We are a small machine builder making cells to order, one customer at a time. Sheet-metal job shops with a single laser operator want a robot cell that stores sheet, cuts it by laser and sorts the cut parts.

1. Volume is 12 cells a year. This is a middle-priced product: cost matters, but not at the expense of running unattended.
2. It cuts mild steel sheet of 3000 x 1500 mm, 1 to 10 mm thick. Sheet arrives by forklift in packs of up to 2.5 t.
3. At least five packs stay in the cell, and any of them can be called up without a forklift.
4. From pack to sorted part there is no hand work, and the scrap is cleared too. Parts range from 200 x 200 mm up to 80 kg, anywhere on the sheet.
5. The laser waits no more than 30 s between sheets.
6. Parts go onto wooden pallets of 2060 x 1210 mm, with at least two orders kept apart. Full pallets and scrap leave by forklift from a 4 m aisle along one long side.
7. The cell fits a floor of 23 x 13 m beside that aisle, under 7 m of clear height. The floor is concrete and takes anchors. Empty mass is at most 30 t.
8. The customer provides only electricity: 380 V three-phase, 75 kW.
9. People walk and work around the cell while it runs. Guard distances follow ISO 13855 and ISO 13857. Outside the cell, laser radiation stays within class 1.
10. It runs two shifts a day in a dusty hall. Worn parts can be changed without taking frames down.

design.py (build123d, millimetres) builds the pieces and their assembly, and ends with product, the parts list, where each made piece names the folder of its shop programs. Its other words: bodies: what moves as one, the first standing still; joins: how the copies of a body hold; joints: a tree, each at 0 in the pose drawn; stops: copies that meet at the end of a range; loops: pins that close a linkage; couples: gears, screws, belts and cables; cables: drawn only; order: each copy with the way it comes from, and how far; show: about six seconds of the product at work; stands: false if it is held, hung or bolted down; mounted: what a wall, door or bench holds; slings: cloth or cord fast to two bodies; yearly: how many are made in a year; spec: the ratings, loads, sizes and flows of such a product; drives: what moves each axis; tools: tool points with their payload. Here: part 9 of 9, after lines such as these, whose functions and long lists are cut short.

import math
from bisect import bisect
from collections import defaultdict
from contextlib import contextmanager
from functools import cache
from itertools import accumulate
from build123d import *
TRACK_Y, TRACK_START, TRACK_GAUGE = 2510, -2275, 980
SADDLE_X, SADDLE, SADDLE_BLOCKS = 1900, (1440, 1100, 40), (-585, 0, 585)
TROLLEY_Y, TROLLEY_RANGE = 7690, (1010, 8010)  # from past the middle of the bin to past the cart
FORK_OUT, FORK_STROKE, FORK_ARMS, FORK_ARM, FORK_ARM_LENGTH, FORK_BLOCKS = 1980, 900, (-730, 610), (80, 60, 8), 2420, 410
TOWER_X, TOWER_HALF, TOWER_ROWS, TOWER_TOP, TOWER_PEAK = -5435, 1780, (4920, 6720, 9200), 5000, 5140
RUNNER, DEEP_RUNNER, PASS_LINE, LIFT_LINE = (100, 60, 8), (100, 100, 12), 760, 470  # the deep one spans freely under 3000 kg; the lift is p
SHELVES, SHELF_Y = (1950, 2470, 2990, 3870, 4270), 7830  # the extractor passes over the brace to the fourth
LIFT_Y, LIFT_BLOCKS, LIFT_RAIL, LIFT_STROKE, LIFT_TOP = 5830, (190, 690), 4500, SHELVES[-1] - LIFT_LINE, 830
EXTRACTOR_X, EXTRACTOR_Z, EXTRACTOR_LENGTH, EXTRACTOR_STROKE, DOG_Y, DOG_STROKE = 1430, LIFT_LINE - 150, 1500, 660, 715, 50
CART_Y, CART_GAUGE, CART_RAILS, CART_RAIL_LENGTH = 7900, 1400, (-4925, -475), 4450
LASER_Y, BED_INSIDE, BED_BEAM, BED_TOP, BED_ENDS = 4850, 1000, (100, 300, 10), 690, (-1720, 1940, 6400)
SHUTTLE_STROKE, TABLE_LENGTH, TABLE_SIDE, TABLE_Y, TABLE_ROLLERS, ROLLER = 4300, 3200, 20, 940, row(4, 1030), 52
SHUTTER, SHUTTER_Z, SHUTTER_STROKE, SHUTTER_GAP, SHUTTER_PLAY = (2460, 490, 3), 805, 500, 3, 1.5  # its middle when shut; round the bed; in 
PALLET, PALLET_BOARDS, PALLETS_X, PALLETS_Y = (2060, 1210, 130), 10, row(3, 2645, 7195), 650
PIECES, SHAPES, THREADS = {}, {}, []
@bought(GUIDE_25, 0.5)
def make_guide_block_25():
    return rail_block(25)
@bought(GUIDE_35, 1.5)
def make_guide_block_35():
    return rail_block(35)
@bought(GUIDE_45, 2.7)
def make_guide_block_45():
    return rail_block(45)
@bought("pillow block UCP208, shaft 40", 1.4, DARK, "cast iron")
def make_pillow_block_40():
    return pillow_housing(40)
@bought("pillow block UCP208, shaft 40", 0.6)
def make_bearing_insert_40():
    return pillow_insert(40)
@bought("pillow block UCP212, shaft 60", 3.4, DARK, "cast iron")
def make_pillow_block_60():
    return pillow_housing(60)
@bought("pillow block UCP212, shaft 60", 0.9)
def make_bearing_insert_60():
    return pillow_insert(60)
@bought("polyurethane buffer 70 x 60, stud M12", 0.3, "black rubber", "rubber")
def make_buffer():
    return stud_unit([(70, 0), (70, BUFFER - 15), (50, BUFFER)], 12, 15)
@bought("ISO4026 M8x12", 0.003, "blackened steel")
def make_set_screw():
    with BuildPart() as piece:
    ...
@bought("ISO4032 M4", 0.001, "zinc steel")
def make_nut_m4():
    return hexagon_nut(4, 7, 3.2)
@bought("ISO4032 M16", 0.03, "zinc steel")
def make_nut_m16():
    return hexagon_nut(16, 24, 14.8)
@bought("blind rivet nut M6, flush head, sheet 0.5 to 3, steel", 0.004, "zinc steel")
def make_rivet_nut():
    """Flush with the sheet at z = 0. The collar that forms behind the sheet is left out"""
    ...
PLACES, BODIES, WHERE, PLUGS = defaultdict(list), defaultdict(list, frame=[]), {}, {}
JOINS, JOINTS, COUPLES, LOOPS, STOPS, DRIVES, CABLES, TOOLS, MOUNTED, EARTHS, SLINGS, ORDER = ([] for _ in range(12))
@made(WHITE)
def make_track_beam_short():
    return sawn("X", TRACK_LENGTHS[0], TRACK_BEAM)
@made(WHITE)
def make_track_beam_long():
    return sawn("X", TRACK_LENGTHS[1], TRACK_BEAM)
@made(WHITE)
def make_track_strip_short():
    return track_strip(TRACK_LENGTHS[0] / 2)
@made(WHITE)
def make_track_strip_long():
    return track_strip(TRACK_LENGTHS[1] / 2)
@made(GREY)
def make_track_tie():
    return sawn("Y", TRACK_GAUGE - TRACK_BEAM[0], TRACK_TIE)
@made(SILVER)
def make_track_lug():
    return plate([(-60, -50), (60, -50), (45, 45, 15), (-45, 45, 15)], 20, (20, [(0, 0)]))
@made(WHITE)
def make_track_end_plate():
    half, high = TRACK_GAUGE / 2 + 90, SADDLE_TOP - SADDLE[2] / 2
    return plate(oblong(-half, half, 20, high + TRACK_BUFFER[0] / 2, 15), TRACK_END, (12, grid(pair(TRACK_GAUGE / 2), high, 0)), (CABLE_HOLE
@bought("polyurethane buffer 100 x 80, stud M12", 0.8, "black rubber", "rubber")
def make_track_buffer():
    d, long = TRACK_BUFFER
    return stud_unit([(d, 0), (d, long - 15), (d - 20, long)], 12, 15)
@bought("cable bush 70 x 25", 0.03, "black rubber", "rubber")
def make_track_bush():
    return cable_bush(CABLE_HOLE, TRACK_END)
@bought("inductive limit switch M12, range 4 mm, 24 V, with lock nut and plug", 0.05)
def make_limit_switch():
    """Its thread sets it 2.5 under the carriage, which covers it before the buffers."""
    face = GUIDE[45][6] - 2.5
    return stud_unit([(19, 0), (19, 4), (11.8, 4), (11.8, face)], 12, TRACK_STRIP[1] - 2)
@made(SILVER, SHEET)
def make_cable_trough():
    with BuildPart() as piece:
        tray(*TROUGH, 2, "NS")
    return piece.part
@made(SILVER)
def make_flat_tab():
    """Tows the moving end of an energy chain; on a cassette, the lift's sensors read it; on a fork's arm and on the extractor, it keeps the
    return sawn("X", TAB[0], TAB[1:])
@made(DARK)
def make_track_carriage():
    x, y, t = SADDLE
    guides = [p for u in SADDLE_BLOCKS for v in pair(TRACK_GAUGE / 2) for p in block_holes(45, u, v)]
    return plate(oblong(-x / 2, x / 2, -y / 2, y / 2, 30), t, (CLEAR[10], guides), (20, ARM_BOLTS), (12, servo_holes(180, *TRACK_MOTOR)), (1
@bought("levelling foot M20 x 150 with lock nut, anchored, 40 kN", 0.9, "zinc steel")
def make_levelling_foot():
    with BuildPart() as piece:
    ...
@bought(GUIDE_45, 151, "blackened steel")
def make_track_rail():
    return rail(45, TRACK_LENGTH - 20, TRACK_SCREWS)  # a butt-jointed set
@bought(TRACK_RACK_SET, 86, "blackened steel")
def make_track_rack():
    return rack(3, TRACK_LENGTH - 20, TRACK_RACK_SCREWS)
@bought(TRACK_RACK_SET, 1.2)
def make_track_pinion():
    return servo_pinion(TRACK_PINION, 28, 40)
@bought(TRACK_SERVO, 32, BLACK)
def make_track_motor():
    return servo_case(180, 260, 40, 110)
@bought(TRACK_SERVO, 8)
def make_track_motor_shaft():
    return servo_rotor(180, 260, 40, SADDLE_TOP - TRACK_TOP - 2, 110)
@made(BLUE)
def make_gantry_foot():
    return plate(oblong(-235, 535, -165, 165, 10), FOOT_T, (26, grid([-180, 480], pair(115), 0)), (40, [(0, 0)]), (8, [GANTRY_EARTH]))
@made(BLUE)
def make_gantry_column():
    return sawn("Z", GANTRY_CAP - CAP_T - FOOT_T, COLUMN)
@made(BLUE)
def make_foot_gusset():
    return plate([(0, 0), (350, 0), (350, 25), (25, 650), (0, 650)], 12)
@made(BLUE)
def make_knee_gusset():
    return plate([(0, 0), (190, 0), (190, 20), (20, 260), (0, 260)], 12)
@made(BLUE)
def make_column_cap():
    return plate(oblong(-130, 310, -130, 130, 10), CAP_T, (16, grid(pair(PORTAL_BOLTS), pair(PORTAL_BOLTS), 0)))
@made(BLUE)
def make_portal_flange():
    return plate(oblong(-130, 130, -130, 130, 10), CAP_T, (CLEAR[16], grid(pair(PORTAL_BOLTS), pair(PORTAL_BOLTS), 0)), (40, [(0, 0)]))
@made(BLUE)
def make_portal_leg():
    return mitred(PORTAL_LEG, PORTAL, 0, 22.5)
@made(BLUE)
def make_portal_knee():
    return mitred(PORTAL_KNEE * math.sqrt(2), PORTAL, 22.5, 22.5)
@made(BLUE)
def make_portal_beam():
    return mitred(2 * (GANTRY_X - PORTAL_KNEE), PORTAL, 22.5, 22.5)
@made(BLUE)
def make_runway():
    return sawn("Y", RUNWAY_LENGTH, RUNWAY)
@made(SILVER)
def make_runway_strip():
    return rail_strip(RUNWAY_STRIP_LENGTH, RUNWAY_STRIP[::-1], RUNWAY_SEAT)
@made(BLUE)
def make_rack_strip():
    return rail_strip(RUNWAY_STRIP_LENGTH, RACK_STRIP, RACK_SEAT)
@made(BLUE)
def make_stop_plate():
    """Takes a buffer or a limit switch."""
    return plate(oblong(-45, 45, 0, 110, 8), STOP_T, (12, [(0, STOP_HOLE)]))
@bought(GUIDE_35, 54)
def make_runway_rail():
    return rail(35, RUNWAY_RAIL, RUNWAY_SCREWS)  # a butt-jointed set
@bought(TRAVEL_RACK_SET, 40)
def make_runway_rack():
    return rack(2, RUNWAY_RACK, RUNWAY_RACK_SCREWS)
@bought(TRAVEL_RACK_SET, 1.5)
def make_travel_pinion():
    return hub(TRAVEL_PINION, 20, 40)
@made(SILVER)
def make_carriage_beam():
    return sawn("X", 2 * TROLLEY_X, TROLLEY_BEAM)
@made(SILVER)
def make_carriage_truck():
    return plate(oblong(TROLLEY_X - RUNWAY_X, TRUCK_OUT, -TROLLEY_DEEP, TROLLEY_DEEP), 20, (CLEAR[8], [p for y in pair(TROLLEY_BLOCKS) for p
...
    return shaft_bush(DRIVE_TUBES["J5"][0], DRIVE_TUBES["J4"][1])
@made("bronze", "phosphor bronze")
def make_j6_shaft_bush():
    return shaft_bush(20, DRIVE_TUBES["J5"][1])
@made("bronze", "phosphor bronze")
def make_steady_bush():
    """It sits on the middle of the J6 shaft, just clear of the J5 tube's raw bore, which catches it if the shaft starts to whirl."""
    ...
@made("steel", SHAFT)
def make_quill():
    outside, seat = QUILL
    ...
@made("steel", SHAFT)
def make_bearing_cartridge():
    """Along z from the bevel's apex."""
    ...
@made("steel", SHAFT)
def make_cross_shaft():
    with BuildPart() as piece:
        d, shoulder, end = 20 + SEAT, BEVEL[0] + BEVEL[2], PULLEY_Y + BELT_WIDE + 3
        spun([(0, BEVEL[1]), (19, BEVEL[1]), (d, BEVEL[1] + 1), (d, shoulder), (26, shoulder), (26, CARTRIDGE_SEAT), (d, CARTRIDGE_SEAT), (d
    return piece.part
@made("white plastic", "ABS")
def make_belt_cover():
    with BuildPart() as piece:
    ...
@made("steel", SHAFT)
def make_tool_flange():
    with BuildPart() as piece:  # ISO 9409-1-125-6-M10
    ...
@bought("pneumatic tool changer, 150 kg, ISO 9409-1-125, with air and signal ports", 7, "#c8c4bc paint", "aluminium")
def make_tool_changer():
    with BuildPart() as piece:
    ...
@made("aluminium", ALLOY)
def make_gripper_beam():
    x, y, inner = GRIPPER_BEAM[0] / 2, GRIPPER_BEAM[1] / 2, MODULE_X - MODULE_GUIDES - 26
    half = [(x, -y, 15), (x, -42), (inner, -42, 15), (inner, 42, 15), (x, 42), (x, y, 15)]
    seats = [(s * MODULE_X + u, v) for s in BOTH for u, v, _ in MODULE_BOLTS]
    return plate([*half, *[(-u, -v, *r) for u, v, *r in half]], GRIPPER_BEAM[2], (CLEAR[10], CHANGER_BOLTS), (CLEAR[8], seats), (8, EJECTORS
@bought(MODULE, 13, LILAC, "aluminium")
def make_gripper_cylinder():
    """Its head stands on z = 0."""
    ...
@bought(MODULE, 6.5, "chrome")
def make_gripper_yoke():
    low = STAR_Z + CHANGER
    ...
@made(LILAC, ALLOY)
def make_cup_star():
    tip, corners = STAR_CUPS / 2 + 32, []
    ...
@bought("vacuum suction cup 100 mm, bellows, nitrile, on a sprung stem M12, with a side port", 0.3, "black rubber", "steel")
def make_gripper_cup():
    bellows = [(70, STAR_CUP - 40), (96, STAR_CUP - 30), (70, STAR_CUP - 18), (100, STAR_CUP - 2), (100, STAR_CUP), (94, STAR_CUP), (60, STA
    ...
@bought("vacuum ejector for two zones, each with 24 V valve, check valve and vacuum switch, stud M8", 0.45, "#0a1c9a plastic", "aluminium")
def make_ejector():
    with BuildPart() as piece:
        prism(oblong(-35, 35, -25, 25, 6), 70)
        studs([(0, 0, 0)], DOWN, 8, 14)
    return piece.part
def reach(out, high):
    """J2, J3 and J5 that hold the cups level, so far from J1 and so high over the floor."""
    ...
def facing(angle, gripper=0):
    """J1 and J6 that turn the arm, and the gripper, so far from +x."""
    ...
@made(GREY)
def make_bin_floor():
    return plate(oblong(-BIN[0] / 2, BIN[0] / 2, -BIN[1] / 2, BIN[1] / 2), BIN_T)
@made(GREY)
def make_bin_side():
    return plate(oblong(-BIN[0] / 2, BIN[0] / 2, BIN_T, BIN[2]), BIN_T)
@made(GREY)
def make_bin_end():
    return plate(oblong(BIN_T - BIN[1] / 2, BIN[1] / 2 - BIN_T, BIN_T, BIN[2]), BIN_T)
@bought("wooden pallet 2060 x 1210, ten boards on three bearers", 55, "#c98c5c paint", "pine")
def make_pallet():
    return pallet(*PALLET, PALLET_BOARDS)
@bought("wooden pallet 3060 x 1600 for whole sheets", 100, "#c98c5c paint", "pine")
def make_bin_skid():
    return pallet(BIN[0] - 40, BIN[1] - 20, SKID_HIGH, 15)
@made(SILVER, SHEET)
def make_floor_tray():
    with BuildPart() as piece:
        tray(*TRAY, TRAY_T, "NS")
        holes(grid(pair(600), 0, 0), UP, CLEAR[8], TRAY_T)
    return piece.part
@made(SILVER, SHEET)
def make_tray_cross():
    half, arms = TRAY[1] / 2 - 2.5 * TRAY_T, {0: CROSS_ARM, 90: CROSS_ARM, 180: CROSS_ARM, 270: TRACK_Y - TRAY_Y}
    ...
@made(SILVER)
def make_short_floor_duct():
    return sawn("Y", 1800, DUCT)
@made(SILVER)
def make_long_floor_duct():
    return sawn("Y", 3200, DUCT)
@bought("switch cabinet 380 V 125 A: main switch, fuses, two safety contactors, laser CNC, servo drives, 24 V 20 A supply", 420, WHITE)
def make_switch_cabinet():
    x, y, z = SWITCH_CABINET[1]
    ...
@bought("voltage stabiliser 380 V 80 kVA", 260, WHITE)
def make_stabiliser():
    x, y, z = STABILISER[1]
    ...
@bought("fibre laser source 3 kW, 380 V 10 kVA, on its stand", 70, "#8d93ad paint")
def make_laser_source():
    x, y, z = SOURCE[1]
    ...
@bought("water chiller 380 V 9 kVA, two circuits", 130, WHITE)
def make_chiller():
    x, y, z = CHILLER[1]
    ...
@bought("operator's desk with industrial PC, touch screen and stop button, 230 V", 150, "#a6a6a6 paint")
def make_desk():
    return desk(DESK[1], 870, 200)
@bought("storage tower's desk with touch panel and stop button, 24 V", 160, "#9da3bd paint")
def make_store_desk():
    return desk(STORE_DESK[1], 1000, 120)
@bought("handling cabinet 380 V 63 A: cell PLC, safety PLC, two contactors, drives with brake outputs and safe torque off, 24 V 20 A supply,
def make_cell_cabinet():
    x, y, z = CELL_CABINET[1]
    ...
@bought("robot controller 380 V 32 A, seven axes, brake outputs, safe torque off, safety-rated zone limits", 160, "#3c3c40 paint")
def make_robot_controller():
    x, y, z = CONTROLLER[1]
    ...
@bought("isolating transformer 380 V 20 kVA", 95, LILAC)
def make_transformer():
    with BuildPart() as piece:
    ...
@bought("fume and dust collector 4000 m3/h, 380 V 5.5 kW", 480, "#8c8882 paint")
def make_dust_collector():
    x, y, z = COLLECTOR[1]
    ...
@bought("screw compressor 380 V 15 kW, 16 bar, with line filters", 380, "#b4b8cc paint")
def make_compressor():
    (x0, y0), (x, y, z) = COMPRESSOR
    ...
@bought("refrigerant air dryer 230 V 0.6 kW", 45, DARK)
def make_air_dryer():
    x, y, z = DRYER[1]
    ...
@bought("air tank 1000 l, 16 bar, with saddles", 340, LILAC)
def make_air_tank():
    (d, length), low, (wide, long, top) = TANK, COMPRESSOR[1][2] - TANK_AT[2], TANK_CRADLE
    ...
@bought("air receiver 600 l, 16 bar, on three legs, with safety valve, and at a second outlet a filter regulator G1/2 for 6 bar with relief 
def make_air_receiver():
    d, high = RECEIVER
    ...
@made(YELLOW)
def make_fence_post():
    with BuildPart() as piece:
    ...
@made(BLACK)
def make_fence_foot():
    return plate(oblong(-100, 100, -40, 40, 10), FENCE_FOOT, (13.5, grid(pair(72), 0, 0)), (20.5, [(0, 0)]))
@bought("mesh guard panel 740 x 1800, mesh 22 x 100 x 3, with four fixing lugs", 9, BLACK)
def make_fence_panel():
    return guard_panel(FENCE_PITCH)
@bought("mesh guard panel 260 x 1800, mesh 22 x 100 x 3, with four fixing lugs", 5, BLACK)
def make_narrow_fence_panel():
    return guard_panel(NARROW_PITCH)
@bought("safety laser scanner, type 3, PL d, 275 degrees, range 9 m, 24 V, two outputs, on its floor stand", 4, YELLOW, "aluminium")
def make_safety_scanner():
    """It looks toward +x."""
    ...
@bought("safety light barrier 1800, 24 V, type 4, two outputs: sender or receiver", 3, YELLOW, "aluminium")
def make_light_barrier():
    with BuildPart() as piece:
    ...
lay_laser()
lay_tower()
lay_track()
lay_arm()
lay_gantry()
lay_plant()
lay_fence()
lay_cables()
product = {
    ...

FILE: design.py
    # Floor anchors, the loader cups' own valves and the reducers' O-rings and grease are left out
    "pieces": PIECES,
    # Rollers, idlers, sheaves and tensioners turn on their own bearings, but each is one piece on the body that carries it
    "bodies": BODIES,
    # The large frames travel in parts and are bolted together on site; those joints are listed as welds too
    "joins": JOINS,
    # J4 and J6 turn through their whole range only without the gripper's hose
    "joints": JOINTS,
    "couples": COUPLES,
    "loops": LOOPS,
    "stops": STOPS,
    "slings": SLINGS,  # the fabric bellows over the laser's rails
    # With the loaded gripper hanging, as it works, every axis stays under its rated figure, J2 with its balancer's help.
    # Held out level, it takes J2 to J5 over their rated figures, to half of their peak at most.
    "drives": DRIVES,
    "tools": TOOLS,
    # Supply: five-wire 380 V, 125 A, through the stabiliser to the switch cabinet: main switch, a fuse for each feeder, two safety contactors.
    #   380 V 63 A, 24 mm cable, to the handling cabinet: lift 11 kW (18 mm), hoist 4 kW and gantry 2.2 kW (14 mm), cart 2.2 kW (12 mm),
    #     two extractor and two fork servos of 750 W and the vacuum pump (10 mm); each hybrid cable carries motor, brake and encoder.
    #     The vacuum pump is fed ahead of the contactors, so that a stop doesn't drop the sheet.
    #   380 V 32 A, 16 mm cable, through the transformer to the robot controller: track and J1 to J3 (14 mm), J4 to J6 (10 mm), the gripper (18 mm).
    #   380 V 32 A from the switch cabinet's own drives: shuttle 2.2 kW (12 mm), two X servos and Y (10 mm), Z (8 mm).
    #   380 V 40 A each, 16 mm cables: laser source, chiller, compressor with dryer, dust collector.
    #   24 V 20 A in each cabinet: brakes, encoders, valves, reed and vacuum switches, desks; console (8 mm), cutting head (6 mm),
    #     and the track's and the lift's limit switches, the sheet sensor, light barriers, scanners, door and shutter locks, the shutter's valve and the signal lamp (5 mm).
    #   The stop buttons, the light barriers and the door locks go in two channels to the safety PLC, which drops the contactors, the brakes and the beam.
    #     So do the scanners, each of which stops what lies behind its field: arm, track and gantry for the fields that reach 2400 out from the pallet side's
    #     barrier and 2100 round the gap beside the cabin's doors; lift, extractor, pins and cart for the one that reaches 1800 round the lift's bay and the station.
    #     While its field is clear, the barrier across the bay is muted for the cassette, and the pallet side's for the near fork as it opens over the bin.
    #     After a stop, a button outside the fields starts again.
    #     The controller's zone limits keep arm, gripper and part 800 inside the pallet side's barrier, and 150 off the cabin and the fence beside it;
    #     they keep the open far fork 150 off the far fence.
    #     The beam is enabled only while the shutter is shut and locked, and the shuttle only while it is up.
    #   Earth: a 6 mm lead to a screw of its own on the bed, the cabin, the tower, the gantry and each track section.
    #   Air: 16 bar from the receiver to the cutting head (10 mm); 6 bar from the regulator to the gripper (12 mm), the extractor's dogs and the shutter (8 mm).
    #   Water from the chiller, out and back: to the source (19 mm) and to the cutting head (6 mm).
    "cables": CABLES,
    "order": ORDER,
    "stands": False,
    "mounted": MOUNTED,  # the feet and the scanners' stands are anchored; pallets, skid, ducts, cabinets and plant only stand on the floor
    "show": [
        {"move": {"track": -2100, **facing(0), **reach(1600, 1150), "hoist": -700, "lift": SHELVES[0] - LIFT_LINE, "laser X": -1200, "laser Y": 600, "laser Z": -30}, "seconds": 1},
        {"move": {**facing(90, 90), "extractor": EXTRACTOR_STROKE, "cart": 2700, "gantry": CART_Y - TROLLEY_Y, "laser X": 1200, "laser Y": -600}, "seconds": 0.8},
        {"move": {**reach(2800, 770), "cart": -TOWER_X, "laser Y": 600}, "seconds": 0.7},
        {"move": {**reach(1600, 1150), "left cup head": 60, "right cup head": 60, "hoist": 300, "extractor": 0, "laser X": 0, "laser Y": 0, "laser Z": 0}, "seconds": 0.7},
        {"move": {**facing(0), "J4": 20, "hoist": -700, "lift": LIFT_STROKE, "shutter": SHUTTER_STROKE}, "seconds": 0.8},
        {"move": {"track": PALLETS_X[1] - SADDLE_X, **facing(-90), "J4": 0, "near fork": FORK_STROKE, "far fork": FORK_STROKE, "lower table": SHUTTLE_STROKE}, "seconds": 1.3},
        {"move": {**reach(TRACK_Y - PALLETS_Y, PALLET[2] + 15), "left cup head": 0, "right cup head": 0, "gantry": LASER_Y - TROLLEY_Y, "shutter": 0}, "seconds": 1},
    ],
    "spec": {"grams": 25_000_000, "volts": 380, "watts": 75_000},  # the mass is an estimate, for the empty cell
}
